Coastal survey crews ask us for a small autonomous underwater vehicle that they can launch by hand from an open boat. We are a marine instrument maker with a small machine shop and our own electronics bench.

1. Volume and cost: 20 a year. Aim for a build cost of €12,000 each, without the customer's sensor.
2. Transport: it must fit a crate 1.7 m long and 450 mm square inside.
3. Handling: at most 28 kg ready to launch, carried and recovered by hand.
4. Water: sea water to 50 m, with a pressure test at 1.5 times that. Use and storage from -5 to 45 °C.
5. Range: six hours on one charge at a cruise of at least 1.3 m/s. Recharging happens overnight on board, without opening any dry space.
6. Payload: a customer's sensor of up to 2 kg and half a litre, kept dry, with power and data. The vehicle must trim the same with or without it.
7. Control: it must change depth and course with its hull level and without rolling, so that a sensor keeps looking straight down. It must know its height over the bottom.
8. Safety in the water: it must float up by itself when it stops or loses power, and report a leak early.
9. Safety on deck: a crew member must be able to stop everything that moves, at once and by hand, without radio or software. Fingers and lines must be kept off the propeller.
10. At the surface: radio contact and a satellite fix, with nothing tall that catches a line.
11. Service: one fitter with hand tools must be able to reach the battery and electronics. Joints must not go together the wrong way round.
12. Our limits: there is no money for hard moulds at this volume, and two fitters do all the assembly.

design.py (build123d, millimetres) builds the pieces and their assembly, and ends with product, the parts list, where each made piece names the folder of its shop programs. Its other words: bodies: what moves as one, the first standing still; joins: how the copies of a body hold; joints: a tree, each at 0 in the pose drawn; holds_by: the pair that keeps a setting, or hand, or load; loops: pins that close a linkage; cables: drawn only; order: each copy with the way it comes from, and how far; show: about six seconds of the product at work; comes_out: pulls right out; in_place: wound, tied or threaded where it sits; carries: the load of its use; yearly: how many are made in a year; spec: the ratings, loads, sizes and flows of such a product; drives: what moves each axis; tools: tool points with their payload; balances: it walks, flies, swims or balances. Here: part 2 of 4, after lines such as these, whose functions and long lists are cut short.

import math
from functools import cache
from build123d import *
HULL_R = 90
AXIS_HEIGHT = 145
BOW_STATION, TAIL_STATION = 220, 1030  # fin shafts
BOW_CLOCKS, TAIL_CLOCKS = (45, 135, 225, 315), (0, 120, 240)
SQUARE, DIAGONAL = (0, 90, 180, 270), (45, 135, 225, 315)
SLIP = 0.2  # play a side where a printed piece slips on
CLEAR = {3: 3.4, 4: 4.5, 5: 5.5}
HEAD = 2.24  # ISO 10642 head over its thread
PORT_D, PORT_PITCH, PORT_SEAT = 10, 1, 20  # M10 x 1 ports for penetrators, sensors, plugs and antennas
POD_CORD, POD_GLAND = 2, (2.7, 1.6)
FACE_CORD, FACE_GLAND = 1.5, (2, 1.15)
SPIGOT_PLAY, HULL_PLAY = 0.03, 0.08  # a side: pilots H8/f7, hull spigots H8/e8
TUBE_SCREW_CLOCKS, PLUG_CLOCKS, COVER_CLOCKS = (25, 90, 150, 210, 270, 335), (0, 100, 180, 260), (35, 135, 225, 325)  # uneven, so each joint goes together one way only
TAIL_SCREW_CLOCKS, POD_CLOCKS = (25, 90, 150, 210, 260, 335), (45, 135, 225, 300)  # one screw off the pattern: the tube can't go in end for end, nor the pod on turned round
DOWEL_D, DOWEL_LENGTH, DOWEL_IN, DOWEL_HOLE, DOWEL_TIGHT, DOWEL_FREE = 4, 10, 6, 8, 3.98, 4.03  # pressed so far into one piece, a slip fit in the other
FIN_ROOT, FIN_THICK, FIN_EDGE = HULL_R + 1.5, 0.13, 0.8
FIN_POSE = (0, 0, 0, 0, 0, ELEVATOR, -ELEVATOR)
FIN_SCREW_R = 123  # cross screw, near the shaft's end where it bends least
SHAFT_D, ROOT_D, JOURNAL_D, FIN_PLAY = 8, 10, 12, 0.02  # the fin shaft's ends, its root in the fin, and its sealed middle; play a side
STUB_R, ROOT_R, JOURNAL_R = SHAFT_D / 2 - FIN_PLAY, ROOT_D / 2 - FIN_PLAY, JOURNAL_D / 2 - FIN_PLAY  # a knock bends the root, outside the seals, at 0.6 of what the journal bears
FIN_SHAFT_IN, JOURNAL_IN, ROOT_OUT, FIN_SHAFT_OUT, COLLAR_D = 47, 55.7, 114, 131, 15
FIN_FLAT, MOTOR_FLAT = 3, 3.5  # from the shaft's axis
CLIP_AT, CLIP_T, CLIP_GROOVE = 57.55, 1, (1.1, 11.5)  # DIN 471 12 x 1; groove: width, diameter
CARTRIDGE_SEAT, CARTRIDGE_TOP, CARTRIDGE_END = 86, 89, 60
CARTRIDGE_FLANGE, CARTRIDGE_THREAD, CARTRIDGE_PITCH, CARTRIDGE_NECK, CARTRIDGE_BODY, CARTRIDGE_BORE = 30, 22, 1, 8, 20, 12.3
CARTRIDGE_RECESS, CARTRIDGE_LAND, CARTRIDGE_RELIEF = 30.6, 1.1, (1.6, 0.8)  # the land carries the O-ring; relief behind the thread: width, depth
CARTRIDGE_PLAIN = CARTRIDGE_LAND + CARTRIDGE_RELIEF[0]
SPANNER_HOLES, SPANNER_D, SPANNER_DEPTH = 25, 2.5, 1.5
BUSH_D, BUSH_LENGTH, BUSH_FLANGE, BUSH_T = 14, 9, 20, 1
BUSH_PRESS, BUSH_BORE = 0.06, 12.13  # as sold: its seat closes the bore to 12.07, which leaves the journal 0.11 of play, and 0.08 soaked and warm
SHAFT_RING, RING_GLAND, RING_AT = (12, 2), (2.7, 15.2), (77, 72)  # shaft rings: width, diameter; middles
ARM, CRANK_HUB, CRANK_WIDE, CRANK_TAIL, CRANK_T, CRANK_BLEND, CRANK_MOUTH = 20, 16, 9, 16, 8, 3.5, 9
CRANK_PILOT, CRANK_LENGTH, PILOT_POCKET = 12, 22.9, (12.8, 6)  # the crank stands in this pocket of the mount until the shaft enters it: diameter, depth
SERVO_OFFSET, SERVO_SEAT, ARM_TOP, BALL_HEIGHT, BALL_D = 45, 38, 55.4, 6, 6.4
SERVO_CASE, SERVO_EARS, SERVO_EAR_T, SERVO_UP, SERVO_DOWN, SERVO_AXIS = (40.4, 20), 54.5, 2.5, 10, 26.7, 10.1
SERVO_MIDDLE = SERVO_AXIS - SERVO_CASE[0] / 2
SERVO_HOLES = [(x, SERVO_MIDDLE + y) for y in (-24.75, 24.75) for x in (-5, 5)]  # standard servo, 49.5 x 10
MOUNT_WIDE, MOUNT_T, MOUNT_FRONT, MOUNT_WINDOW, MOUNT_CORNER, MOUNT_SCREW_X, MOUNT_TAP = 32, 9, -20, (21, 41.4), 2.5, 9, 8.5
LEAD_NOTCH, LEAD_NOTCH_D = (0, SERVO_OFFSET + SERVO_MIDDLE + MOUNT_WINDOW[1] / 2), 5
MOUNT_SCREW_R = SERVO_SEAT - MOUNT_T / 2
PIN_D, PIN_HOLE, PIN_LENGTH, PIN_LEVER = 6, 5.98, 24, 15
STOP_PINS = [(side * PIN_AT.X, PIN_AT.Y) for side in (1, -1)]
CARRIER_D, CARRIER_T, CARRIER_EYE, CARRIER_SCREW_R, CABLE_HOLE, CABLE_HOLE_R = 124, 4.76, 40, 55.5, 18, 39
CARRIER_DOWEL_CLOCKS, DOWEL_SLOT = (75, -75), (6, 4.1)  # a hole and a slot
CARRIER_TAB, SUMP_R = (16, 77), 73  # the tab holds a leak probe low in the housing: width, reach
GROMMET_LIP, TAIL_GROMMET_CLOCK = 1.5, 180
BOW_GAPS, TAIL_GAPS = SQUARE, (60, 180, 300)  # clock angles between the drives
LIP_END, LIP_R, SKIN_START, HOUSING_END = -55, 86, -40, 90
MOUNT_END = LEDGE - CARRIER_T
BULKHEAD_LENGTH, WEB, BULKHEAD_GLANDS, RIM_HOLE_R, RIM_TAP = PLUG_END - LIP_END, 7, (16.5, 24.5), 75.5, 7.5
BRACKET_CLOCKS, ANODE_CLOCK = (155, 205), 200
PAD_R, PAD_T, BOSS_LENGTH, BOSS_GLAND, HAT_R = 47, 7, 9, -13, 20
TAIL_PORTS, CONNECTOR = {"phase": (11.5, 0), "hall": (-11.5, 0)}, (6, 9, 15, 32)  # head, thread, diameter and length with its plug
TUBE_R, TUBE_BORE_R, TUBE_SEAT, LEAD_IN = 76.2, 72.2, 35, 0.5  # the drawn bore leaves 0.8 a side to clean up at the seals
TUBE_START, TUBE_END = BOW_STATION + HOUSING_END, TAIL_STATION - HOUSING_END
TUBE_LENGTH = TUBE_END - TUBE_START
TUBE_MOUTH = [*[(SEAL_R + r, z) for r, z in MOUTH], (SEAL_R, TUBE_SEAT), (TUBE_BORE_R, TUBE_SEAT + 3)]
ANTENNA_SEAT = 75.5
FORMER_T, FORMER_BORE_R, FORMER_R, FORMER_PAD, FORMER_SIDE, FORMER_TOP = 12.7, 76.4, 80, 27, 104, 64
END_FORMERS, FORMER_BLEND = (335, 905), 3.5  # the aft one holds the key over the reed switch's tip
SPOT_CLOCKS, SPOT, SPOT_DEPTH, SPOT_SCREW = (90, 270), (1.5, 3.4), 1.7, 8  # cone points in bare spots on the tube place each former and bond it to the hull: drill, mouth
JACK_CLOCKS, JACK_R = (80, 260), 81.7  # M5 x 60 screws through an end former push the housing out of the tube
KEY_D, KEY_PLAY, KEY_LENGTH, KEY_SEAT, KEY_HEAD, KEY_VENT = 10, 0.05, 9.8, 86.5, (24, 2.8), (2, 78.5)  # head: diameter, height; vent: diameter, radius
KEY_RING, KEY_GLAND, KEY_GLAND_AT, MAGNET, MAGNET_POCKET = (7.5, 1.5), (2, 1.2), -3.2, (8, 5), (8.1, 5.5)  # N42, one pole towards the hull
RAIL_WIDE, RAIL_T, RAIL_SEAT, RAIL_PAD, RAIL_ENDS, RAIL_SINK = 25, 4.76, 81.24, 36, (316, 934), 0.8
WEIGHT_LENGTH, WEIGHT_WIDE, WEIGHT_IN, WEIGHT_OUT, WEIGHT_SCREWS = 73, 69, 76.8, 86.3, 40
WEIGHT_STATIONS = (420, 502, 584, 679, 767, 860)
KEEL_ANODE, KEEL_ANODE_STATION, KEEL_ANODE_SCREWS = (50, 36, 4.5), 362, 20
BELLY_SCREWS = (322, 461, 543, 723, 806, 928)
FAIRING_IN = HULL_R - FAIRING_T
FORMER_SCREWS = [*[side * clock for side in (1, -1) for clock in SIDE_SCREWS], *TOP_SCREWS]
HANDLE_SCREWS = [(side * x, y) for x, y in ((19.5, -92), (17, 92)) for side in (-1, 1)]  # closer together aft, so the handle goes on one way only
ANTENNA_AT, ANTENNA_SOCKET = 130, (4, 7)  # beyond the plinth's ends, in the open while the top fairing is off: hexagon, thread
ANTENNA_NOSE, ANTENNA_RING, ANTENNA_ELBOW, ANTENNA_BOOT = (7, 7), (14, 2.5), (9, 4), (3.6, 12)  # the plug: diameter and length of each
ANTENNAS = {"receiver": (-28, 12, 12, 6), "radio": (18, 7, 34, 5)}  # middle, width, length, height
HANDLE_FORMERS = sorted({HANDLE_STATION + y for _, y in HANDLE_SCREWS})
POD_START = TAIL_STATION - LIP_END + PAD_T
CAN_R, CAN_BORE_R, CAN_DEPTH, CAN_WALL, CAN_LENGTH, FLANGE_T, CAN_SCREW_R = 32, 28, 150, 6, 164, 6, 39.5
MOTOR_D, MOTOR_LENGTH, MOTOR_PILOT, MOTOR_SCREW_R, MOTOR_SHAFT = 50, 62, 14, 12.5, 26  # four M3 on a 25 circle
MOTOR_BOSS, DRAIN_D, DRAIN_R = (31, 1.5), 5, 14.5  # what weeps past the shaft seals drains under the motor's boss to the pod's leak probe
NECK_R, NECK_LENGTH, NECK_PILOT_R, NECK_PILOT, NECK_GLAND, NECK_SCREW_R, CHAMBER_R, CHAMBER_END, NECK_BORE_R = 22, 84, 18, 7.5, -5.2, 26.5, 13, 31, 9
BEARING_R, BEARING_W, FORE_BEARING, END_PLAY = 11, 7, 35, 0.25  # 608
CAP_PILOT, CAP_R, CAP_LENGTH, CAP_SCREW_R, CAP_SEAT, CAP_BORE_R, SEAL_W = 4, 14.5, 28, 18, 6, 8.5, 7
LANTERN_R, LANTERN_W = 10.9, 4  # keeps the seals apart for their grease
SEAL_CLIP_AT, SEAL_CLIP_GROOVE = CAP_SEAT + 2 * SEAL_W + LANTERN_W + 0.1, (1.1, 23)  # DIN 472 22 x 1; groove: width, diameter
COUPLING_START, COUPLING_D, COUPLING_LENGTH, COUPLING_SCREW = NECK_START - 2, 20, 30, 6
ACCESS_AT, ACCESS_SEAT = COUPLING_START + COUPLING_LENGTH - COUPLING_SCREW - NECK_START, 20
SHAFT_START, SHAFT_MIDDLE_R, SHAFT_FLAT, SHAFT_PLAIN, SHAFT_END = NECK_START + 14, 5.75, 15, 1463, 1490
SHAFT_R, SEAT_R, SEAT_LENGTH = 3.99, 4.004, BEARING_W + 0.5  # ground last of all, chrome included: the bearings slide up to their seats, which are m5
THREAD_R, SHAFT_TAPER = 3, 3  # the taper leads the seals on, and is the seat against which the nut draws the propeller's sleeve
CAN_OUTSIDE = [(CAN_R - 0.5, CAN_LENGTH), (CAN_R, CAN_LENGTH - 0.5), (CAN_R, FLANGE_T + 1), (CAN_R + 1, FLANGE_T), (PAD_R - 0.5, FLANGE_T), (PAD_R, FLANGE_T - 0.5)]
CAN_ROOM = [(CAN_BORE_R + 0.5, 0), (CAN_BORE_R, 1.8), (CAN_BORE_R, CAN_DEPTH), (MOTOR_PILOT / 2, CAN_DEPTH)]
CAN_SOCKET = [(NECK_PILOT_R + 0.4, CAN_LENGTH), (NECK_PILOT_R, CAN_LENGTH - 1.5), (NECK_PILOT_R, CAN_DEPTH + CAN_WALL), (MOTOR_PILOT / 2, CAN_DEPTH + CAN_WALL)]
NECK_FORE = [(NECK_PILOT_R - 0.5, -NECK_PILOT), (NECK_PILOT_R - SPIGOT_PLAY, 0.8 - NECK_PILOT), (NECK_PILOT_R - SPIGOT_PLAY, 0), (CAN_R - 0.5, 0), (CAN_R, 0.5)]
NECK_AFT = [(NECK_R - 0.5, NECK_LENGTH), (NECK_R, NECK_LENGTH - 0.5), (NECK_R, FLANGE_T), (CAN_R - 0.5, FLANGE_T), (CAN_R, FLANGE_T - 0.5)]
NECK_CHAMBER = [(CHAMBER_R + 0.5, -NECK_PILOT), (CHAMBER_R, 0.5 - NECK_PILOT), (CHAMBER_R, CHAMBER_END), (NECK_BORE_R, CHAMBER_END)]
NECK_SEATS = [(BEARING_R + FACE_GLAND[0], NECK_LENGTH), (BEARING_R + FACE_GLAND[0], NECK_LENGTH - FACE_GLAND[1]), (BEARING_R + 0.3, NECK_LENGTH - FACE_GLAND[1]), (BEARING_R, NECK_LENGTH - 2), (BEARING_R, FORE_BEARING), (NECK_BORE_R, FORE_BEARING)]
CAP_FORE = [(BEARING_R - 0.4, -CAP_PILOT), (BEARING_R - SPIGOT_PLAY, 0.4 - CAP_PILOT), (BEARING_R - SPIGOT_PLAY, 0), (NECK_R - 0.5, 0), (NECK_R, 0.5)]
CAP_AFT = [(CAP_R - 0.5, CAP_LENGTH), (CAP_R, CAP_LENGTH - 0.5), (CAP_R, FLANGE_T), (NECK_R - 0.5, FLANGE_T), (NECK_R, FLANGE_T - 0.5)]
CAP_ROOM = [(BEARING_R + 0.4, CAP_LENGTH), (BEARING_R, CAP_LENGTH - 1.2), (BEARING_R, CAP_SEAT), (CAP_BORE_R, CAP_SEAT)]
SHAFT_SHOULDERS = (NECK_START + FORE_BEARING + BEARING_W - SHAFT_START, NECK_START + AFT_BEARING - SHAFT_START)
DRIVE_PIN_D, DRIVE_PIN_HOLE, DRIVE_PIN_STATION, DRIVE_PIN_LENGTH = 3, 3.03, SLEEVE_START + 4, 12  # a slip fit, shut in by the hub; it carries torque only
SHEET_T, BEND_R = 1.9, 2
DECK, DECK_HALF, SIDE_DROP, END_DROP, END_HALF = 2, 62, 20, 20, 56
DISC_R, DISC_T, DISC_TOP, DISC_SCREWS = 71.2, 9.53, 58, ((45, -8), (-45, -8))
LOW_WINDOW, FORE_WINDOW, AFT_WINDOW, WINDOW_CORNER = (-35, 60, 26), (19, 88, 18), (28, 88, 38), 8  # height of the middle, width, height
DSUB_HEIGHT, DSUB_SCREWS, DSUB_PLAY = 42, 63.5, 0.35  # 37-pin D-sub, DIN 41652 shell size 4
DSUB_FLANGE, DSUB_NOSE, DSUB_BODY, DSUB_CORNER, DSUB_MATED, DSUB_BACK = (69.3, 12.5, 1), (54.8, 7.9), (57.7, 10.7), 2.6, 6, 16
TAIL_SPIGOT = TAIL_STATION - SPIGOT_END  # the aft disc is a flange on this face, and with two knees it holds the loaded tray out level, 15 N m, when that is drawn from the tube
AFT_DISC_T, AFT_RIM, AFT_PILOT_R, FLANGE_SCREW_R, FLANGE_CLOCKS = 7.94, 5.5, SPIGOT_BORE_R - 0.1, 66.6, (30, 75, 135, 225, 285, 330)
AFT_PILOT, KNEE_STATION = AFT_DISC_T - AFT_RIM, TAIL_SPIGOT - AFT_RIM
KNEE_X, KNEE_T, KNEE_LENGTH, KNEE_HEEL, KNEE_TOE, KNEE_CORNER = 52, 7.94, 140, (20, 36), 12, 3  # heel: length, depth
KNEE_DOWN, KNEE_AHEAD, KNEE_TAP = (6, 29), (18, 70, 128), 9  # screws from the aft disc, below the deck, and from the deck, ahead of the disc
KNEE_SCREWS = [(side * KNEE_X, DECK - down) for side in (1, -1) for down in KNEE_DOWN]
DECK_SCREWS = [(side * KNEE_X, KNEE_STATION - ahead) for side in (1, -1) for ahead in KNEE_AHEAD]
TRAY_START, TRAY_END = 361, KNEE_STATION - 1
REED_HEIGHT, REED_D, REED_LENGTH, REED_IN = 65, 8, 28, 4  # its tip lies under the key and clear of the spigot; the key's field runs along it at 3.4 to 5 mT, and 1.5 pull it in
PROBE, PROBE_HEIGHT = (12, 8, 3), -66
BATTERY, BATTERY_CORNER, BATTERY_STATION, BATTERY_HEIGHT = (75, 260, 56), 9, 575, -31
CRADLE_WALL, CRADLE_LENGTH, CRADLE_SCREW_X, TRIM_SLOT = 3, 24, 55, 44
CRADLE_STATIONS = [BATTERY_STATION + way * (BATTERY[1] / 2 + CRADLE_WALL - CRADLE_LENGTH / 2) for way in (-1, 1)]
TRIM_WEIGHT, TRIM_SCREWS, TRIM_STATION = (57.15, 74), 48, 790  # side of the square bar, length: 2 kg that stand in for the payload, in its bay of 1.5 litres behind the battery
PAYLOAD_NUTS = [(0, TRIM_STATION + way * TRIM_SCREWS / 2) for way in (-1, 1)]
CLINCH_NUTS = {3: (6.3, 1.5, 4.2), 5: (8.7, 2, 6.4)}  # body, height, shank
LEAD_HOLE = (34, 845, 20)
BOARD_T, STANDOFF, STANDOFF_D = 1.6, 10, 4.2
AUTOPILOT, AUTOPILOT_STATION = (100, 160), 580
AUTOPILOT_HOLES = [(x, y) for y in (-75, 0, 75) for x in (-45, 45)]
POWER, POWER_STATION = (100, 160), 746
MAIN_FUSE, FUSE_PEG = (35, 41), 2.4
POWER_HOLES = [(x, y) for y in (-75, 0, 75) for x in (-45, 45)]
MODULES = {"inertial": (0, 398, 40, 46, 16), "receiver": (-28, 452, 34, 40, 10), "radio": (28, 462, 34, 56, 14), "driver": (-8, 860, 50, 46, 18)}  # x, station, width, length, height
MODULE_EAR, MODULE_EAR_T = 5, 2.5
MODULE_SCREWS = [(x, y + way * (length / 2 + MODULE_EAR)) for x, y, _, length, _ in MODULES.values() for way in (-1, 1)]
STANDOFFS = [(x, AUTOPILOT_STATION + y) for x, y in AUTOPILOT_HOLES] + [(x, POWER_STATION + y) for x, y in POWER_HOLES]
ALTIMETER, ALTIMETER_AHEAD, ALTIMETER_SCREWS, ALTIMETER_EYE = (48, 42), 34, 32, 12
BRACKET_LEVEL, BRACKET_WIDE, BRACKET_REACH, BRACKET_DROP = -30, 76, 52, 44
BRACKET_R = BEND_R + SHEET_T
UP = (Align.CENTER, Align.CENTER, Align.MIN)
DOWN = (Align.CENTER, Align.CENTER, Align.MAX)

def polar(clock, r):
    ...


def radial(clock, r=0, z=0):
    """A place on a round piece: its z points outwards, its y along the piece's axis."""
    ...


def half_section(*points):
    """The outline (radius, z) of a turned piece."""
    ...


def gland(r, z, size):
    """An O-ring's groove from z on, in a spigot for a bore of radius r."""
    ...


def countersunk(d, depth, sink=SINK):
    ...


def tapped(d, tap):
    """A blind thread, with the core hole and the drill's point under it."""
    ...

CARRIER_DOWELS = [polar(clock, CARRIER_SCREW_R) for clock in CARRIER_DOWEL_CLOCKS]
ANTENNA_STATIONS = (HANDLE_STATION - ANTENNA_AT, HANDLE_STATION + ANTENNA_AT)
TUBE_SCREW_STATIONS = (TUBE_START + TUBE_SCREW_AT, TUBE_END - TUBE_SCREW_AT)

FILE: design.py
TUBE_SCREWS = [(clock, station) for clocks, station in zip((TUBE_SCREW_CLOCKS, TAIL_SCREW_CLOCKS), TUBE_SCREW_STATIONS) for clock in clocks]
FORMERS = sorted((*END_FORMERS, *HANDLE_FORMERS))
TUBE_EDGE = [(TUBE_R - LEAD_IN, 0), (TUBE_R, LEAD_IN)]


def make_middle_tube():
    end = [*TUBE_EDGE[::-1], *TUBE_MOUTH]
    with BuildPart() as tube:
        revolve(Rot(0, 0, -90) * half_section(*end, *[(r, TUBE_LENGTH - z) for r, z in end[::-1]]), Axis.Z)
        with Locations(*[radial(clock, TUBE_R, station - TUBE_START) for clock, station in TUBE_SCREWS]):
            Hole(CLEAR[4] / 2, 6)
        with Locations(*[radial(clock, TUBE_R, station - TUBE_START) for station in FORMERS for clock in SPOT_CLOCKS]):
            CounterSinkHole(SPOT[0] / 2, SPOT[1] / 2, SPOT_DEPTH, 90)
        with Locations(*[radial(0, ANTENNA_SEAT, station - TUBE_START) for station in ANTENNA_STATIONS]):
            Cylinder(PORT_SEAT / 2, 2, align=UP, mode=Mode.SUBTRACT)
            Hole(PORT_D / 2, 6)
    return tube.part


def former_outline(top, top_wide):
    """A ring on the tube, with pads under the side fairings, the rail and what lies on top."""
    with BuildSketch() as outline:
        Rectangle(2 * HULL_R, FORMER_SIDE)
        Rectangle(top_wide, top, align=(Align.CENTER, Align.MIN))
        Rectangle(RAIL_PAD, RAIL_SEAT, align=(Align.CENTER, Align.MAX))
        Circle(FAIRING_IN, mode=Mode.INTERSECT)
        Circle(FORMER_R - 0.2)
        fillet(outline.vertices().filter_by(lambda v: v.X**2 + v.Y**2 < FORMER_R**2 and abs(v.Y) > 1), FORMER_BLEND)
        Circle(FORMER_BORE_R, mode=Mode.SUBTRACT)
    return outline.sketch


def former(outline):
    with BuildPart() as ring:
        extrude(outline, FORMER_T / 2, both=True)
        chamfer(ring.faces().sort_by(Axis.Z)[-1].inner_wires()[0].edges(), LEAD_IN)
        with Locations(radial(180, RAIL_SEAT)):
            Hole(2, 7)
        with Locations(*[radial(clock, HULL_R) for clock in SPOT_CLOCKS]):
            Hole(2, 16)
    return ring.part


def make_end_former():
    blank = former(former_outline(KEY_SEAT, FORMER_TOP))
    with BuildPart() as ring:
        add(blank)
        with Locations(*[radial(clock, HULL_R) for clock in FORMER_SCREWS]):
            Hole(2, 16)
        with Locations(radial(0, KEY_SEAT)):
            CounterSinkHole(KEY_D / 2, KEY_D / 2 + LEAD_IN, 12, 90)
        with Locations((0, KEY_VENT[1])):  # lets the water out from under the key
            Hole(KEY_VENT[0] / 2)
        with Locations(*[polar(clock, JACK_R) for clock in JACK_CLOCKS]):
            Hole(2.5)
    return ring.part


KEY_OUTSIDE = [(KEY_D / 2 - KEY_PLAY - 0.3, -KEY_LENGTH), (KEY_D / 2 - KEY_PLAY, 0.5 - KEY_LENGTH), (KEY_D / 2 - KEY_PLAY, 0), (KEY_HEAD[0] / 2 - 0.5, 0), (KEY_HEAD[0] / 2, 0.5)]
KEY_TOP = [(KEY_HEAD[0] / 2 - 0.5, KEY_HEAD[1]), (KEY_HEAD[0] / 2, KEY_HEAD[1] - 0.5)]


def make_magnet_key():
    """The stop: two fingers lift it out by the rim of its head, against the grip of its O-ring."""
    with BuildPart() as key:
        revolve(half_section((0, -KEY_LENGTH), *KEY_OUTSIDE, *KEY_TOP[::-1], (0, KEY_HEAD[1])), Axis.Z)
        revolve(gland(KEY_D / 2, KEY_GLAND_AT, KEY_GLAND), Axis.Z, mode=Mode.SUBTRACT)
        with Locations((0, 0, -KEY_LENGTH)):
            Cylinder(MAGNET_POCKET[0] / 2, MAGNET_POCKET[1], align=UP, mode=Mode.SUBTRACT)
    return key.part


def handle_former(screws):
    blank = former(former_outline(FORMER_R, 2 * FORMER_PAD))
    with BuildPart() as ring:
        add(blank)
        with Locations(*[radial(0, FORMER_R) * Pos(x, 0) for x, _ in screws]):
            Hole(2.5, 9)
    return ring.part


def make_fore_handle_former():
    return handle_former(HANDLE_SCREWS[:2])


def make_aft_handle_former():
    return handle_former(HANDLE_SCREWS[2:])


KEEL_PITCHES = {KEEL_ANODE_STATION: KEEL_ANODE_SCREWS, **dict.fromkeys(WEIGHT_STATIONS, WEIGHT_SCREWS)}
RAIL_SCREWS = sorted((*FORMERS, *(station + way * pitch / 2 for station, pitch in KEEL_PITCHES.items() for way in (-1, 1))))


def rail_outline():
    with BuildSketch() as outline:
        RectangleRounded(RAIL_WIDE, RAIL_ENDS[1] - RAIL_ENDS[0], 3, align=(Align.CENTER, Align.MIN))
    return outline.sketch


def make_ballast_rail():
    with BuildPart() as rail:
        extrude(rail_outline(), RAIL_T)
        with Locations(*[(0, station - RAIL_ENDS[0], RAIL_T) for station in RAIL_SCREWS]):
            countersunk(4, RAIL_T, RAIL_SINK)
        with Locations(*[(0, station - RAIL_ENDS[0], RAIL_T) for station in BELLY_SCREWS]):
            Hole(2)
    return rail.part


def weight_casting():
    with BuildPart() as weight:
        with BuildSketch() as section:
            Circle(WEIGHT_OUT)
            Circle(WEIGHT_IN, mode=Mode.SUBTRACT)
            Rectangle(WEIGHT_WIDE, HULL_R, align=(Align.CENTER, Align.MIN), mode=Mode.INTERSECT)
            with Locations((0, RAIL_SEAT)):
                Rectangle(RAIL_WIDE + 2, HULL_R, align=(Align.CENTER, Align.MIN), mode=Mode.SUBTRACT)
            fillet(section.vertices(), 0.9)
        extrude(amount=WEIGHT_LENGTH / 2, both=True)
    return weight.part


def make_ballast_weight():
    casting = weight_casting()
    with BuildPart() as weight:
        add(casting)
        with Locations(*[radial(0, RAIL_SEAT, way * WEIGHT_SCREWS / 2) for way in (-1, 1)]):
            Hole(2, 7)
    return weight.part


# ---------------------------------------------------------------- fin drives

CARTRIDGE_LOW, CARTRIDGE_HIGH = CARTRIDGE_END - CARTRIDGE_SEAT, CARTRIDGE_TOP - CARTRIDGE_SEAT
CARTRIDGE_OUTSIDE = [(CARTRIDGE_BODY / 2 - 0.5, CARTRIDGE_LOW), (CARTRIDGE_BODY / 2, CARTRIDGE_LOW + 0.5), (CARTRIDGE_BODY / 2, -CARTRIDGE_NECK - 1), (CARTRIDGE_THREAD / 2, -CARTRIDGE_NECK), (CARTRIDGE_THREAD / 2, 0), (CARTRIDGE_FLANGE / 2, 0), (CARTRIDGE_FLANGE / 2, CARTRIDGE_HIGH)]
BUSH_SEAT = [(BUSH_D / 2 + 0.3, 0), (BUSH_D / 2, 0.5), (BUSH_D / 2, BUSH_LENGTH - 0.5), (CARTRIDGE_BORE / 2, BUSH_LENGTH - 0.5)]


def make_fin_cartridge():
    with BuildPart() as cartridge:
        revolve(half_section(*CARTRIDGE_OUTSIDE, *[(r, CARTRIDGE_HIGH - z) for r, z in BUSH_SEAT], *[(r, CARTRIDGE_LOW + z) for r, z in BUSH_SEAT[::-1]]), Axis.Z)
        revolve(gland(CARTRIDGE_THREAD / 2, -CARTRIDGE_PLAIN, CARTRIDGE_RELIEF), Axis.Z, mode=Mode.SUBTRACT)
        with Locations(*[(0, 0, r - CARTRIDGE_SEAT) for r in RING_AT]):
            Cylinder(RING_GLAND[1] / 2, RING_GLAND[0], mode=Mode.SUBTRACT)
        with Locations(*[(0, way * SPANNER_HOLES / 2, CARTRIDGE_HIGH) for way in (-1, 1)]):
            Hole(SPANNER_D / 2, SPANNER_DEPTH)
    return cartridge.part


FIN_SHAFT_INNER = [(STUB_R - 0.6, FIN_SHAFT_IN), (STUB_R, FIN_SHAFT_IN + 1.5), (STUB_R, JOURNAL_IN), (JOURNAL_R - 0.5, JOURNAL_IN), (JOURNAL_R, JOURNAL_IN + 1), (JOURNAL_R, HULL_R), (COLLAR_D / 2, HULL_R), (COLLAR_D / 2, FIN_ROOT)]
FIN_SHAFT_OUTER = [(STUB_R - 0.5, FIN_SHAFT_OUT), (STUB_R, FIN_SHAFT_OUT - 0.5), (STUB_R, ROOT_OUT), (ROOT_R, ROOT_OUT - 1), (ROOT_R, FIN_ROOT)]


def make_fin_shaft():
    with BuildPart() as shaft:
        revolve(half_section((0, FIN_SHAFT_IN), *FIN_SHAFT_INNER, *FIN_SHAFT_OUTER[::-1], (0, FIN_SHAFT_OUT)), Axis.Z)
        revolve(gland(JOURNAL_D / 2, CLIP_AT, (CLIP_GROOVE[0], (JOURNAL_D - CLIP_GROOVE[1]) / 2)), Axis.Z, mode=Mode.SUBTRACT)
        with Locations((FIN_FLAT, 0, ROOT_OUT)):
            Box(SHAFT_D, SHAFT_D, FIN_SHAFT_OUT, align=(Align.MIN, Align.CENTER, Align.MIN), mode=Mode.SUBTRACT)
        with Locations((0, -FIN_FLAT, JOURNAL_IN)):
            Box(SHAFT_D, SHAFT_D, JOURNAL_IN, align=(Align.CENTER, Align.MAX, Align.MAX), mode=Mode.SUBTRACT)
        with Locations(Pos(0, 0, FIN_SCREW_R) * Rot(0, 90, 0)):
            Cylinder(1.5, 2 * SHAFT_D, mode=Mode.SUBTRACT)
    return shaft.part


def crank_outline():
    with BuildSketch() as outline:
        with Locations(((ARM - CRANK_TAIL) / 2, 0)):
            SlotCenterToCenter(ARM + CRANK_TAIL, CRANK_WIDE)
        Circle(CRANK_HUB / 2)
        fillet(outline.vertices().filter_by(lambda v: abs(v.X) < CRANK_HUB / 2), CRANK_BLEND)
    return outline.sketch


def crank_bore():
    """A D, which clocks the shaft and carries its torque; the set screw takes up the play."""
    with BuildSketch() as bore:
        Circle(SHAFT_D / 2 + FIN_PLAY)
        with Locations((0, -FIN_FLAT - 2 * FIN_PLAY)):
            Rectangle(SHAFT_D, SHAFT_D, align=(Align.CENTER, Align.MAX), mode=Mode.SUBTRACT)
    return bore.sketch


def make_fin_crank():
    with BuildPart() as crank:
        extrude(crank_outline(), -CRANK_T, dir=(0, 0, 1))
        Cylinder(CRANK_PILOT / 2, CRANK_LENGTH, align=DOWN)
        extrude(crank_bore(), CRANK_LENGTH, dir=(0, 0, -1), mode=Mode.SUBTRACT)
        Cone(0, CRANK_MOUTH / 2, CRANK_MOUTH / 2, align=DOWN, mode=Mode.SUBTRACT)
        with Locations((ARM, 0)):
            Hole(1.5)
        with Locations(Pos(0, -CRANK_HUB / 2, -CRANK_T / 2) * Rot(90, 0, 0)):
            Hole(2, CRANK_HUB / 2)
    return crank.part


def mount_outline():
    with BuildSketch() as outline:
        with Locations((0, MOUNT_FRONT)):
            RectangleRounded(MOUNT_WIDE, MOUNT_END - MOUNT_FRONT, 1, align=(Align.CENTER, Align.MIN))
        with Locations((0, SERVO_OFFSET + SERVO_MIDDLE)):
            RectangleRounded(*MOUNT_WINDOW, MOUNT_CORNER, mode=Mode.SUBTRACT)
    return outline.sketch


def make_servo_mount():
    with BuildPart() as mount:
        extrude(mount_outline(), -MOUNT_T)
        with Locations(*[(x, SERVO_OFFSET + y) for x, y in SERVO_HOLES]):
            Hole(2)
        with Locations(*STOP_PINS):
            Hole(PIN_HOLE / 2)
        with Locations(LEAD_NOTCH):
            Hole(LEAD_NOTCH_D / 2)
        Hole(PILOT_POCKET[0] / 2, PILOT_POCKET[1])
        with Locations(Pos(0, MOUNT_END, -MOUNT_T / 2) * Rot(-90, 0, 0)):
            Hole(DOWEL_TIGHT / 2, DOWEL_HOLE)
        with Locations(*[Pos(side * MOUNT_SCREW_X, MOUNT_END, -MOUNT_T / 2) * Rot(-90, 0, 0) for side in (1, -1)]):
            tapped(4, MOUNT_TAP)
    return mount.part


def mount_screws(fins):
    return [tuple(Vector(side * MOUNT_SCREW_X, MOUNT_SCREW_R).rotate(Axis.Z, -clock))[:2] for clock in fins for side in (1, -1)]


def carrier_outline(fins, gaps):
    with BuildSketch() as outline:
        Circle(CARRIER_D / 2)
        RectangleRounded(*CARRIER_TAB, 2, align=(Align.CENTER, Align.MAX))
        with Locations(CARRIER_DOWELS[1]):
            SlotOverall(*DOWEL_SLOT, mode=Mode.SUBTRACT)
        Circle(CARRIER_EYE / 2, mode=Mode.SUBTRACT)
        with Locations(*[polar(clock, CABLE_HOLE_R) for clock in gaps]):
            Circle(CABLE_HOLE / 2, mode=Mode.SUBTRACT)
        with Locations(*mount_screws(fins)):
            Circle(CLEAR[4] / 2, mode=Mode.SUBTRACT)
    return outline.sketch


def carrier(fins, gaps):
    with BuildPart() as disc:
        extrude(carrier_outline(fins, gaps), CARRIER_T)
        with Locations(*[polar(clock, CARRIER_SCREW_R) for clock in gaps]):
            Hole(2)
        with Locations(CARRIER_DOWELS[0], *[polar(clock, MOUNT_SCREW_R) for clock in fins]):
            Hole(DOWEL_FREE / 2)
        with Locations((0, -SUMP_R)):
            Hole(1.5)
    return disc.part


def make_bow_carrier():
    return carrier(BOW_CLOCKS, BOW_GAPS)


def make_tail_carrier():
    return carrier(TAIL_CLOCKS, TAIL_GAPS)


# ---------------------------------------------------------------- motor pod


def make_motor_housing():
    with BuildPart() as can:
        revolve(half_section(*CAN_OUTSIDE, (PAD_R, 0), *CAN_ROOM, *CAN_SOCKET[::-1]), Axis.Z)
        with Locations(*[(*polar(clock, CAN_SCREW_R), FLANGE_T) for clock in POD_CLOCKS]):
            Hole(CLEAR[4] / 2, FLANGE_T)
        with Locations(*[(*polar(clock, MOTOR_SCREW_R), CAN_DEPTH + CAN_WALL) for clock in DIAGONAL]):
            countersunk(3, CAN_WALL)
        with Locations((0, -DRAIN_R, CAN_DEPTH + CAN_WALL)):
            Hole(DRAIN_D / 2, CAN_WALL)
        with Locations(*[(*polar(clock, NECK_SCREW_R), CAN_LENGTH) for clock in DIAGONAL]):
            tapped(4, RIM_TAP)
    return can.part


def make_shaft_housing():
    with BuildPart() as neck:
        revolve(half_section(*NECK_FORE, *NECK_AFT[::-1], *NECK_SEATS, *NECK_CHAMBER[::-1]), Axis.Z)
        revolve(gland(NECK_PILOT_R, NECK_GLAND, POD_GLAND), Axis.Z, mode=Mode.SUBTRACT)
        with Locations(*[(*polar(clock, NECK_SCREW_R), FLANGE_T) for clock in DIAGONAL]):
            Hole(CLEAR[4] / 2, FLANGE_T)
        with Locations(*[(*polar(clock, CAP_SCREW_R), NECK_LENGTH) for clock in SQUARE]):
            tapped(3, RIM_TAP)
        with Locations(radial(0, ACCESS_SEAT, ACCESS_AT)):  # the key reaches the coupling through this port
            Cylinder(PORT_SEAT / 2, 3, align=UP, mode=Mode.SUBTRACT)
            Hole(PORT_D / 2, 10)
    return neck.part


def make_seal_cap():
    with BuildPart() as cap:
        revolve(half_section(*CAP_FORE, *CAP_AFT[::-1], *CAP_ROOM, (CAP_BORE_R, -CAP_PILOT)), Axis.Z)
        with Locations(*[(*polar(clock, CAP_SCREW_R), FLANGE_T) for clock in SQUARE]):
            Hole(CLEAR[3] / 2, FLANGE_T)
        with Locations((0, 0, SEAL_CLIP_AT)):
            Cylinder(SEAL_CLIP_GROOVE[1] / 2, SEAL_CLIP_GROOVE[0], align=UP, mode=Mode.SUBTRACT)
    return cap.part


def make_lantern_ring():
    with BuildPart() as ring:
        Cylinder(LANTERN_R, LANTERN_W, align=UP)
        Hole(CAP_BORE_R)
    return ring.part


SHAFT_LENGTH, SHAFT_THREAD_START = SHAFT_END - SHAFT_START, SHAFT_PLAIN - SHAFT_START
SHAFT_SEATS = (SHAFT_SHOULDERS[0] - SEAT_LENGTH, SHAFT_SHOULDERS[1] + SEAT_LENGTH)
SHAFT_FORE = [(SHAFT_R - 0.5, 0), (SHAFT_R, 0.5), (SHAFT_R, SHAFT_SEATS[0]), (SEAT_R, SHAFT_SEATS[0]), (SEAT_R, SHAFT_SHOULDERS[0]), (SHAFT_MIDDLE_R, SHAFT_SHOULDERS[0])]
SHAFT_AFT = [(2.3, SHAFT_LENGTH), (THREAD_R, SHAFT_LENGTH - 0.7), (THREAD_R, SHAFT_THREAD_START), (SHAFT_R, SHAFT_THREAD_START - SHAFT_TAPER), (SHAFT_R, SHAFT_SEATS[1]), (SEAT_R, SHAFT_SEATS[1]), (SEAT_R, SHAFT_SHOULDERS[1]), (SHAFT_MIDDLE_R, SHAFT_SHOULDERS[1])]
DRIVE_PIN_Z = DRIVE_PIN_STATION - SHAFT_START


def make_propeller_shaft():
    with BuildPart() as shaft:
        revolve(half_section((0, 0), *SHAFT_FORE, *SHAFT_AFT[::-1], (0, SHAFT_LENGTH)), Axis.Z)
        with Locations((0, MOTOR_FLAT, 0)):
            Box(SHAFT_D, SHAFT_D, SHAFT_FLAT, align=(Align.CENTER, Align.MIN, Align.MIN), mode=Mode.SUBTRACT)
        with Locations(Pos(0, 0, DRIVE_PIN_Z) * Rot(0, 90, 0)):
            Cylinder(DRIVE_PIN_HOLE / 2, 2 * SHAFT_D, mode=Mode.SUBTRACT)
    return shaft.part


# ---------------------------------------------------------------- tray

DECK_LENGTH = TRAY_END - TRAY_START - BRACKET_R
SIDE_LENGTH = DECK_LENGTH - 12
TRAY_STATION = TRAY_END - DECK_LENGTH / 2

def flange_section(plane, drop):
    """A bend that leaves a sheet's edge along x and turns down, with its leg; the sheet's underside is y = 0."""
    with BuildSketch(plane) as section:
        with Locations((0, -BEND_R)):
            Circle(BEND_R + SHEET_T)
            Circle(BEND_R, mode=Mode.SUBTRACT)
            Rectangle(BRACKET_R, BRACKET_R, align=(Align.MIN, Align.MIN), mode=Mode.INTERSECT)
        with Locations((BEND_R, -BEND_R)):
            Rectangle(SHEET_T, drop - BEND_R, align=(Align.MIN, Align.MAX))
    return section.sketch


def edge_plane(x, y, outward):
    return Plane((x, y, 0), x_dir=outward, z_dir=Vector(outward).cross(Vector(0, 0, 1)))


def deck_outline():
    with BuildSketch() as outline:
        Rectangle(2 * DECK_HALF, DECK_LENGTH)
        with Locations(*[(side * CRADLE_SCREW_X, y - TRAY_STATION) for y in CRADLE_STATIONS for side in (1, -1)]):
            SlotOverall(TRIM_SLOT, CLEAR[4], 90, mode=Mode.SUBTRACT)  # the battery slides to trim the vehicle
        with Locations((LEAD_HOLE[0], LEAD_HOLE[1] - TRAY_STATION)):
            Circle(LEAD_HOLE[2] / 2, mode=Mode.SUBTRACT)
        with Locations(*[(x, y - TRAY_STATION) for x, y in DECK_SCREWS]):
            Circle(CLEAR[4] / 2, mode=Mode.SUBTRACT)
    return outline.sketch


def make_tray():
    with BuildPart() as tray:
        extrude(deck_outline(), SHEET_T)
        with Locations(*[(x, y - TRAY_STATION) for x, y in STANDOFFS + MODULE_SCREWS]):
            Hole(STANDOFF_D / 2)
        with Locations(*[(x, y - TRAY_STATION) for x, y in PAYLOAD_NUTS]):
            Hole(CLINCH_NUTS[5][2] / 2)
        for way in (1, -1):
            extrude(flange_section(edge_plane(way * DECK_HALF, 0, (way, 0, 0)), SIDE_DROP), SIDE_LENGTH / 2, both=True)
        extrude(flange_section(edge_plane(0, -DECK_LENGTH / 2, (0, -1, 0)), END_DROP), END_HALF, both=True)
        with Locations(*[Pos(x, TRAY_START - TRAY_STATION, z - DECK) * Rot(90, 0, 0) for x, z in DISC_SCREWS]):
            Hole(CLINCH_NUTS[5][2] / 2, SHEET_T)
    return tray.part


def knee_outline():
    """x runs ahead from the aft disc, y up to the deck."""
    heel, depth = KNEE_HEEL
    with BuildSketch() as outline:
        Polygon((0, 0), (0, -depth), (heel, -depth), (KNEE_LENGTH, -KNEE_TOE), (KNEE_LENGTH, 0), align=None)
        fillet(outline.vertices().group_by(Axis.X)[-1], KNEE_CORNER)
    return outline.sketch


KNEE_THREADS = [*[Pos(0, -down) * Rot(0, -90, 0) for down in KNEE_DOWN], *[Pos(ahead, 0) * Rot(-90, 0, 0) for ahead in KNEE_AHEAD]]


def make_tray_knee():
    with BuildPart() as knee:
        extrude(knee_outline(), KNEE_T / 2, both=True)
        with Locations(*KNEE_THREADS):
            tapped(4, KNEE_TAP)
    return knee.part


def dsub_outline(size, grow=0):
    """The D of a connector's nose or body, so wide and high over its corners."""
    wide, high = size
    with BuildSketch() as outline:
        Trapezoid(wide + 2 * DSUB_CORNER * (1 / math.tan(math.radians(40)) - 1), high, 80, rotation=180)
        fillet(outline.vertices(), DSUB_CORNER)
        if grow:
            offset(amount=grow)
    return outline.sketch


def disc_outline(window):
    with BuildSketch() as outline:
        Circle(DISC_R)
        for y, wide, high in (LOW_WINDOW, window):
            with Locations((0, y)):
                RectangleRounded(wide, high, WINDOW_CORNER, mode=Mode.SUBTRACT)
    return outline.sketch


def fore_disc_outline():
    blank, cutout = disc_outline(FORE_WINDOW), dsub_outline(DSUB_BODY, DSUB_PLAY)
    with BuildSketch() as outline:
        add(blank)
        with Locations((0, DISC_TOP)):  # passes under the antenna sockets and their leads
            Rectangle(2 * DISC_R, DISC_R, align=(Align.CENTER, Align.MIN), mode=Mode.SUBTRACT)
        with Locations((0, DSUB_HEIGHT)):
            add(cutout, mode=Mode.SUBTRACT)
    return outline.sketch


FORE_DISC_THREADS = [(0, PROBE_HEIGHT, 3), *[(side * DSUB_SCREWS / 2, DSUB_HEIGHT, 3) for side in (1, -1)]]  # x, y, thread
AFT_DISC_THREADS = [(0, PROBE_HEIGHT, 3), (0, REED_HEIGHT, REED_D)]


def make_fore_disc():
    with BuildPart() as disc:
        extrude(fore_disc_outline(), DISC_T, dir=(0, 0, 1))
        with Locations(*DISC_SCREWS):
            Hole(CLEAR[5] / 2)
        for x, y, d in FORE_DISC_THREADS:
            with Locations((x, y)):
                Hole(d / 2)
    return disc.part


def make_aft_disc():
    """It seats on the tail housing's spigot at z = 0, with its pilot in the bore; its screws are unevenly spaced, so it goes on one way only."""
    with BuildPart() as disc:
        Cylinder(DISC_R, AFT_RIM, align=UP)
        Cylinder(AFT_PILOT_R, AFT_PILOT, align=DOWN)
        extrude(disc_outline(AFT_WINDOW), AFT_DISC_T, both=True, mode=Mode.INTERSECT)
        with Locations(*[polar(clock, FLANGE_SCREW_R) for clock in FLANGE_CLOCKS]):
            Hole(CLEAR[3] / 2)
        with Locations(*KNEE_SCREWS):
            Hole(CLEAR[4] / 2)
        for x, y, d in AFT_DISC_THREADS:
            with Locations((x, y)):
                Hole(d / 2)
    return disc.part


def make_battery_cradle():
    wide, _, high = BATTERY
    with BuildPart() as cradle:
        with BuildSketch():
            with Locations((0, BATTERY_HEIGHT)):
                RectangleRounded(wide + 2 * CRADLE_WALL, high + 2 * CRADLE_WALL, BATTERY_CORNER + CRADLE_WALL)
            with Locations((0, DECK)):
                Rectangle(2 * CRADLE_SCREW_X + 10, 16, align=(Align.CENTER, Align.MAX))
                Rectangle(wide, 2, align=(Align.CENTER, Align.MAX), mode=Mode.SUBTRACT)  # passes under the clinch nuts
            with Locations((0, BATTERY_HEIGHT)):
                RectangleRounded(wide - 20, high - 20, BATTERY_CORNER, mode=Mode.SUBTRACT)
        extrude(amount=CRADLE_LENGTH / 2, both=True)
        with BuildSketch(Plane.XY.offset(CRADLE_WALL - CRADLE_LENGTH / 2)):
            with Locations((0, BATTERY_HEIGHT)):
                RectangleRounded(wide + 2 * SLIP, high + 2 * SLIP, BATTERY_CORNER)
        extrude(amount=CRADLE_LENGTH, mode=Mode.SUBTRACT)
        with Locations(*[radial(0, DECK) * Pos(side * CRADLE_SCREW_X, 0) for side in (1, -1)]):
            Hole(2.5, 8)  # for heat-set inserts
    return cradle.part


def make_trim_weight():
    side, length = TRIM_WEIGHT
    with BuildPart() as weight:
        Box(side, length, side, align=DOWN)
        with GridLocations(0, TRIM_SCREWS, 1, 2):
            Hole(CLEAR[5] / 2)
    return weight.part


BRACKET_HOLES = [(x, z - BRACKET_LEVEL) for x, z in (polar(clock, RIM_HOLE_R) for clock in BRACKET_CLOCKS)]


def bracket_outline():
    with BuildSketch() as outline:
        with Locations((0, -BRACKET_R)):
            Rectangle(BRACKET_WIDE, BRACKET_REACH - BRACKET_R, align=(Align.CENTER, Align.MAX))
        fillet(outline.vertices().group_by(Axis.Y)[0], 8)
        with Locations((0, -ALTIMETER_AHEAD)):
            Circle(ALTIMETER_EYE / 2, mode=Mode.SUBTRACT)
            with GridLocations(ALTIMETER_SCREWS, 0, 2, 1):
                Circle(CLEAR[3] / 2, mode=Mode.SUBTRACT)
    return outline.sketch


def make_altimeter_bracket():
    with BuildPart() as bracket:
        extrude(bracket_outline(), SHEET_T)
        extrude(flange_section(edge_plane(0, -BRACKET_R, (0, 1, 0)), BRACKET_DROP), BRACKET_WIDE / 2, both=True)
        with Locations(*[Pos(x, 0, z) * Rot(90, 0, 0) for x, z in BRACKET_HOLES]):
            Cylinder(CLEAR[4] / 2, 2 * BRACKET_R, mode=Mode.SUBTRACT)
    return bracket.part


def board(size, holes, *pegs):
    with BuildPart() as laminate:
        with BuildSketch():
            RectangleRounded(*size, 3)
            with Locations(*holes):
                Circle(1.6, mode=Mode.SUBTRACT)
            for peg in pegs:
                with Locations(peg):
                    Circle(FUSE_PEG / 2, mode=Mode.SUBTRACT)
        extrude(amount=BOARD_T)
    return laminate.part


def make_autopilot_board():
    return board(AUTOPILOT, AUTOPILOT_HOLES)


def make_power_board():
    return board(POWER, POWER_HOLES, MAIN_FUSE)


# ---------------------------------------------------------------- bought parts


def key_socket(across, top, depth):
    with BuildSketch(Plane.XY.offset(top)) as socket:
        RegularPolygon(across / 2, 6, major_radius=False)
    extrude(socket.sketch, -depth, mode=Mode.SUBTRACT)


def shank(d, length):
    return [(0, -length), (0.38 * d, -length), (d / 2, 0.12 * d - length)]


@cache
def make_cap_screw(d, length):
    head = {3: 5.5, 4: 7, 5: 8.5}[d] / 2
    with BuildPart() as screw:
        revolve(half_section(*shank(d, length), (d / 2, 0), (head, 0), (head, 0.9 * d), (0.9 * head, d), (0, d)), Axis.Z)
        key_socket({3: 2.5, 4: 3, 5: 4}[d], d, 0.55 * d)
    return screw.part


@cache
def make_countersunk_screw(d, length):
    with BuildPart() as screw:
        revolve(half_section(*shank(d, length), (d / 2, -(HEAD - 1) * d / 2), (HEAD * d / 2, 0), (0, 0)), Axis.Z)
        key_socket({3: 2, 4: 2.5, 5: 3}[d], 0, 0.44 * d)
    return screw.part


@cache
def make_button_screw(d, length):
    with BuildPart() as screw:
        revolve(half_section(*shank(d, length), (d / 2, 0), (0.95 * d, 0), (0.95 * d, 0.08 * d), (0.75 * d, 0.35 * d), (0.42 * d, 0.55 * d), (0, 0.55 * d)), Axis.Z)
        key_socket({3: 2, 4: 2.5}[d], 0.55 * d, 0.33 * d)
    return screw.part


@cache
def make_set_screw(d, length):
    with BuildPart() as screw:
        revolve(half_section(*shank(d, length), (d / 2, 0), (0, 0)), Axis.Z)
        key_socket(d / 2, 0, 0.45 * d)
    return screw.part


def make_cone_point_screw():
    with BuildPart() as screw:
        revolve(half_section((0, -SPOT_SCREW), (0.5, -SPOT_SCREW), (2, 1.5 - SPOT_SCREW), (2, 0), (0, 0)), Axis.Z)
        key_socket(2, 0, 1.8)
    return screw.part


@cache
def make_sleeve(bore, outside, length):
    """Washers, standoffs and bearing rings."""
    with BuildPart() as sleeve:
        Cylinder(outside / 2, length, align=UP)
        Hole(bore / 2)
    return sleeve.part


@cache
def make_insert(d, length):
    with BuildPart() as insert:
        Cylinder(d / 2 + 0.5, length, align=DOWN)
        Hole(d / 2)
    return insert.part


def make_locknut():
    d, across, nut, high = 6, 10, 5.2, 7
    with BuildPart() as locknut:
        with BuildSketch():
            RegularPolygon(across / 2, 6, major_radius=False)
        extrude(amount=nut)
        Cylinder(0.46 * across, high, align=UP)
        Hole(d / 2)
    return locknut.part


@cache
def make_dowel(d, length):
    with BuildPart() as dowel:
        Cylinder(d / 2, length, align=UP)
        chamfer(dowel.edges().filter_by(GeomType.CIRCLE), 0.1 * d)
    return dowel.part


def make_clinch_nut(d):
    body, high, stem = CLINCH_NUTS[d]
    with BuildPart() as nut:
        Cylinder(body / 2, high, align=UP)
        Cylinder(stem / 2, 0.9, align=DOWN)
        Hole(d / 2)
    return nut.part


@cache
def make_o_ring(bore, cord):
    with BuildPart() as ring:
        Torus((bore + cord) / 2, cord / 2)
    return ring.part


def make_grommet(hole, wall):
    """It stands in its hole from z = 0 up."""
    with BuildPart() as grommet:
        Cylinder(hole / 2, wall, align=UP)
        with Locations((0, 0, -GROMMET_LIP), (0, 0, wall)):
            Cylinder(hole / 2 + GROMMET_LIP, GROMMET_LIP, align=UP)
        Hole(hole / 2 - GROMMET_LIP)
    return grommet.part


def make_bush():
    with BuildPart() as bush:
        r, bore, end = (BUSH_D + BUSH_PRESS) / 2, BUSH_BORE / 2, BUSH_T - BUSH_LENGTH
        revolve(half_section((bore, BUSH_T), (BUSH_FLANGE / 2, BUSH_T), (BUSH_FLANGE / 2, 0), (r, 0), (r, end + 0.8), (r - 0.45, end), (bore, end)), Axis.Z)
    return bush.part


def make_circlip():
    inner, lug, back, gap, wide, hole = CLIP_GROOVE[1] / 2, 3.3, 1.8, 3.3, 3.4, 1.7
    across = (gap + wide) / 2
    with BuildPart() as ring:
        with BuildSketch() as flat:
            with Locations((0, 0.2 * back)):
                Circle(inner + 0.8 * back)
            with Locations((0, -0.6 * inner)):
                Rectangle(gap + 2 * wide, inner + lug, align=(Align.CENTER, Align.MAX))
            Circle(inner + lug, mode=Mode.INTERSECT)
            Circle(inner, mode=Mode.SUBTRACT)
            Rectangle(gap, 4 * inner, align=(Align.CENTER, Align.MAX), mode=Mode.SUBTRACT)
            fillet(flat.vertices(), 0.15 * back)
            with Locations(*[(side * across, -math.sqrt((inner + lug - hole) ** 2 - across**2)) for side in (1, -1)]):
                Circle(hole / 2, mode=Mode.SUBTRACT)
        extrude(amount=CLIP_T)
    return ring.part


def make_seal_circlip():
    outer = SEAL_CLIP_GROOVE[1] / 2
    with BuildPart() as ring:
        with BuildSketch():
            Circle(outer)
            with Locations((0, -0.5)):
                Circle(outer - 2, mode=Mode.SUBTRACT)
            with Locations((-4.5, -8.1), (4.5, -8.1)):
                Circle(2)
                Circle(1, mode=Mode.SUBTRACT)
            Rectangle(5.1, 2 * outer, align=(Align.CENTER, Align.MAX), mode=Mode.SUBTRACT)
        extrude(amount=CLIP_T)
    return ring.part


def make_lip_seal():
    r, room = SHAFT_R - 0.1, BEARING_R - SHAFT_R + 0.2  # as sold: its lip presses on the shaft and its jacket in the bore
    case = [(0.93, 0), (1, 0.1), (1, 0.9), (0.93, 1), (0.76, 1), (0.72, 0.95), (0.72, 0.28)]
    lip = [(0.3, 0.28), (0.25, 0.42), (0.3, 0.56), (0.4, 0.62), (0.4, 0.72), (0.3, 0.95), (0.23, 0.95), (0, 0.74), (0, 0.7), (0.205, 0.28), (0.22, 0)]
    with BuildPart() as seal:
        revolve(half_section(*[(r + a * room, b * SEAL_W) for a, b in case + lip]), Axis.Z)
    return seal.part


def make_servo_case():
    length, wide = SERVO_CASE
    with BuildPart() as case:
        with BuildSketch(Plane.XY.offset(-SERVO_DOWN)):
            with Locations((0, SERVO_MIDDLE)):
                RectangleRounded(wide, length, 1)
        extrude(amount=SERVO_DOWN + SERVO_UP)
        with BuildSketch():
            with Locations((0, SERVO_MIDDLE)):
                RectangleRounded(wide, SERVO_EARS, 1.6)
            with Locations(*SERVO_HOLES):
                Circle(2.2, mode=Mode.SUBTRACT)
        extrude(amount=SERVO_EAR_T)
        with Locations((0, 0, SERVO_UP)):
            Cylinder(6.5, 1.6, align=UP)
            with Locations((0, -8)):
                Cylinder(5, 1.6, align=UP)
        with Locations((0, 0, SERVO_UP + 1.6)):
            Hole(3, 4)
    return case.part


def make_servo_output():
    top = ARM_TOP - SERVO_SEAT
    with BuildPart() as output:
        with BuildSketch(Plane.XY.offset(top)):  # aluminium horn on the 25-tooth spline
            Circle(6)
            with Locations((ARM / 2, 0)):
                SlotCenterToCenter(ARM, 7)
            with Locations((ARM, 0)):
                Circle(1.5, mode=Mode.SUBTRACT)
        extrude(amount=-4.5)
        with Locations((0, 0, SERVO_UP - 2.4)):
            Cylinder(2.95, top - SERVO_UP + 4, align=UP)
    return output.part


def make_link_ball():
    with BuildPart() as ball:
        Cylinder(2.3, BALL_HEIGHT, align=UP)
        with Locations((0, 0, BALL_HEIGHT / 2)):
            Sphere(BALL_D / 2)
        Box(BALL_D + 1, BALL_D + 1, BALL_HEIGHT, align=UP, mode=Mode.INTERSECT)
        Hole(1.53)
    return ball.part


def make_ball_link():
    with BuildPart() as link:
        with Locations((0, 0), (0, SERVO_OFFSET)):
            Cylinder(4.6, 3.2)
        with Locations(Rot(-90, 0, 0)):
            Cylinder(1.5, SERVO_OFFSET, align=UP)
        with Locations((0, 0), (0, SERVO_OFFSET)):
            Sphere(BALL_D / 2 + 0.03, mode=Mode.SUBTRACT)
    return link.part


def make_motor_stator():
    with BuildPart() as stator:
        with Locations((0, 0, -MOTOR_LENGTH)):
            Cylinder(MOTOR_D / 2, MOTOR_LENGTH - MOTOR_BOSS[1], align=UP)
        chamfer(stator.edges().filter_by(GeomType.CIRCLE), 1)
        Cylinder(MOTOR_BOSS[0] / 2, MOTOR_BOSS[1], align=DOWN)
        Cylinder(MOTOR_PILOT / 2 - SPIGOT_PLAY, 2, align=UP)
        with Locations((0, 0, -9)):
            Cylinder(15.5, MOTOR_LENGTH - 18, align=DOWN, mode=Mode.SUBTRACT)
        with Locations((0, 0, 2)):
            Hole(SHAFT_D / 2 + 0.02, MOTOR_LENGTH - 1)
        with Locations(*[polar(clock, MOTOR_SCREW_R) for clock in DIAGONAL]):
            Hole(1.5, 6)
    return stator.part


def make_motor_rotor():
    with BuildPart() as rotor:
        with Locations((0, 0, MOTOR_SHAFT)):
            Cylinder(SHAFT_D / 2, MOTOR_SHAFT + MOTOR_LENGTH - 4, align=DOWN)
        with Locations((0, 0, -9.2)):
            Cylinder(15, MOTOR_LENGTH - 18.4, align=DOWN)
        with Locations((0, MOTOR_FLAT, MOTOR_SHAFT)):
            Box(SHAFT_D, SHAFT_D, SHAFT_FLAT, align=(Align.CENTER, Align.MIN, Align.MAX), mode=Mode.SUBTRACT)
    return rotor.part


def make_coupling():
    with BuildPart() as coupling:
        Cylinder(COUPLING_D / 2, COUPLING_LENGTH, align=UP)
        Hole(SHAFT_D / 2 + 0.01)
        for k in range(4):  # the slits that let it bend
            with Locations(Pos(0, 0, COUPLING_LENGTH / 2 + 2 * k - 3) * Rot(0, 0, 90 * k) * Pos(0, -5)):
                Box(COUPLING_D, COUPLING_D, 0.6, align=(Align.CENTER, Align.MIN, Align.CENTER), mode=Mode.SUBTRACT)
        with Locations(*[radial(0, COUPLING_D / 2, z) for z in (COUPLING_SCREW, COUPLING_LENGTH - COUPLING_SCREW)]):
            Hole(2, COUPLING_D / 2)
    return coupling.part


def port_fitting(head, thread, nose_d, nose, bore=0):
    """What screws into an M10 x 1 port: a hexagon with a groove for its O-ring, and a nose on the wet side."""
    with BuildPart() as fitting:
        with BuildSketch():
            RegularPolygon(8, 6, major_radius=False)
        extrude(amount=head)
        Cylinder(PORT_D / 2 + FACE_GLAND[0], FACE_GLAND[1], align=UP, mode=Mode.SUBTRACT)
        with Locations((0, 0, -thread)):
            Cylinder(PORT_D / 2, thread + head, align=UP)
        if nose:
            with Locations((0, 0, head)):
                Cylinder(nose_d / 2, nose, align=UP)
        if bore:
            Hole(bore / 2)
    return fitting.part


def make_penetrator():
    return port_fitting(6, 9, 11, 6, 4)


def make_pod_connector():
    return port_fitting(*CONNECTOR)


def make_relief_valve():
    return port_fitting(6, 12, 14, 12)


def make_depth_sensor():
    return port_fitting(6, 16, 8, 2)


def make_charge_socket():
    return port_fitting(6, 12, 15, 24)


def make_vent_plug():
    return port_fitting(5, 7, 0, 0)


def make_antenna_socket():
    blank = port_fitting(*ANTENNA_SOCKET, 0, 0)
    with BuildPart() as socket:
        add(blank)
        with Locations((0, 0, ANTENNA_SOCKET[0])):
            Hole(ANTENNA_NOSE[0] / 2, ANTENNA_NOSE[1] + 1)
    return socket.part


BOOT_HEIGHT = ANTENNA_RING[1] + ANTENNA_ELBOW[1] / 2


def make_antenna_plug():
    """Its lock ring screws into the socket and turns free of the elbow, which may point any way."""
    with BuildPart() as plug:
        Cylinder(ANTENNA_NOSE[0] / 2, ANTENNA_NOSE[1], align=DOWN)
        Cylinder(ANTENNA_RING[0] / 2, ANTENNA_RING[1], align=UP)
        Cylinder(ANTENNA_ELBOW[0] / 2, ANTENNA_RING[1] + ANTENNA_ELBOW[1], align=UP)
        with Locations(Pos(0, 0, BOOT_HEIGHT) * Rot(0, 90, 0)):
            Cylinder(ANTENNA_BOOT[0] / 2, ANTENNA_BOOT[1], align=UP)
    return plug.part


def make_antenna(kind):
    with BuildPart() as antenna:
        Box(*ANTENNAS[kind][1:], align=UP)
    return antenna.part


def make_magnet():
    with BuildPart() as magnet:
        Cylinder(MAGNET[0] / 2, MAGNET[1], align=UP)
        chamfer(magnet.edges().filter_by(GeomType.CIRCLE), 0.15)
    return magnet.part


def make_keel_anode():
    with BuildPart() as anode:
        with BuildSketch():
            RectangleRounded(*KEEL_ANODE[:2], 4)
        extrude(amount=-KEEL_ANODE[2])
        with GridLocations(0, KEEL_ANODE_SCREWS, 1, 2):
            Hole(2)
    return anode.part


def make_reed_switch():
    with BuildPart() as switch:
        with BuildSketch():  # its lock nut
            RegularPolygon(5.5, 6, major_radius=False)
        extrude(amount=4)
        with Locations((0, 0, -REED_IN)):
            Cylinder(REED_D / 2, REED_LENGTH, align=UP)
    return switch.part


def dsub_flange(z):
    with BuildSketch(Plane.XY.offset(z)) as flange:
        RectangleRounded(*DSUB_FLANGE[:2], 1)
        with GridLocations(DSUB_SCREWS, 0, 2, 1):
            Circle(1.6, mode=Mode.SUBTRACT)
    return flange.sketch


def make_harness_socket():
    with BuildPart() as socket:
        extrude(dsub_flange(0), DSUB_FLANGE[2], dir=(0, 0, 1))
        extrude(dsub_outline(DSUB_NOSE), DSUB_FLANGE[2] + DSUB_MATED, dir=(0, 0, 1))
        extrude(dsub_outline(DSUB_BODY), DISC_T + 1, dir=(0, 0, -1))
    return socket.part


def make_harness_plug():
    seat = DSUB_FLANGE[2] + DSUB_MATED
    with BuildPart() as plug:
        extrude(dsub_flange(seat), DSUB_FLANGE[2], dir=(0, 0, 1))
        extrude(Pos(0, 0, seat) * (dsub_outline(DSUB_NOSE, 0.6) - dsub_outline(DSUB_NOSE, 0.1)), DSUB_MATED - 0.2, dir=(0, 0, -1))
        extrude(Pos(0, 0, seat) * dsub_outline(DSUB_BODY), DSUB_BACK - seat, dir=(0, 0, 1))
    return plug.part


def make_jack_post():
    with BuildPart() as post:
        with BuildSketch():
            RegularPolygon(2.5, 6, major_radius=False)
        extrude(amount=DSUB_MATED)
        Cylinder(1.5, 8, align=DOWN)
        with Locations((0, 0, DSUB_MATED)):
            Hole(1.5, 5)
    return post.part


def make_leak_probe():
    with BuildPart() as probe:
        Box(*PROBE, align=UP)
        Hole(CLEAR[3] / 2)
    return probe.part


def make_altimeter():
    with BuildPart() as altimeter:
        Cylinder(ALTIMETER[0] / 2, ALTIMETER[1], align=DOWN)
        chamfer(altimeter.edges().group_by(Axis.Z)[0], 3)
        Cylinder(ALTIMETER_EYE / 2 - 1, 6, align=UP)
        with GridLocations(ALTIMETER_SCREWS, 0, 2, 1):
            Hole(1.5, 8)
    return altimeter.part


def make_battery():
    with BuildPart() as pack:
        with BuildSketch(Plane.XZ):
            RectangleRounded(BATTERY[0], BATTERY[2], BATTERY_CORNER)
        extrude(amount=BATTERY[1] / 2, both=True)
    return pack.part


def make_module(kind):
    """A cased unit with a screw ear at each end."""
    _, _, wide, length, high = MODULES[kind]
    with BuildPart() as module:
        with BuildSketch():
            RectangleRounded(wide, length, 3)
        extrude(amount=high)
        chamfer(module.edges().group_by(Axis.Z)[-1], 1)
        with BuildSketch():
            SlotCenterToCenter(length + 2 * MODULE_EAR, 9, 90)
            with GridLocations(0, length + 2 * MODULE_EAR, 1, 2):
                Circle(CLEAR[3] / 2, mode=Mode.SUBTRACT)
        extrude(amount=MODULE_EAR_T)
    return module.part


# ---------------------------------------------------------------- places

LEVEL = Pos(0, 0, AXIS_HEIGHT)  # x to port, y aft, z up from the hull's axis
HULL = LEVEL * Location(Plane((0, 0, 0), x_dir=(-1, 0, 0), z_dir=(0, 1, 0)))  # z aft, y up
OVER = Rot(0, 180, 0)


def at(station):
    return HULL * Pos(0, 0, station)


BOW, TAIL = at(BOW_STATION), at(TAIL_STATION) * OVER
ENDS = (BOW, TAIL)
BOW_PLUG, TAIL_PLUG = BOW * Pos(0, 0, LIP_END), TAIL * Pos(0, 0, LIP_END)
DRIVES = [BOW * radial(clock) for clock in BOW_CLOCKS] + [TAIL * radial(clock) for clock in TAIL_CLOCKS]
SHAFTS = [drive * Rot(0, 0, angle) for drive, angle in zip(DRIVES, FIN_POSE)]
HORNS = [drive * Pos(0, SERVO_OFFSET) * Rot(0, 0, angle) for drive, angle in zip(DRIVES, FIN_POSE)]
BALLS = [arm * Pos(ARM, 0, ARM_TOP) for pair in zip(SHAFTS, HORNS) for arm in pair]
LINKS = [ball * Pos(0, 0, BALL_HEIGHT / 2) * Rot(0, 0, -angle) for ball, angle in zip(BALLS[::2], FIN_POSE)]
FINS = ["bow fin upper starboard", "bow fin lower starboard", "bow fin lower port", "bow fin upper port", "rudder", "tail fin port", "tail fin starboard"]
MOTOR = at(POD_START + CAN_DEPTH)
BRACKET = LEVEL * Pos(0, BOW_STATION + LIP_END, BRACKET_LEVEL)
FORE_DISC, AFT_DISC = at(TRAY_START - DISC_T), at(TAIL_SPIGOT) * OVER
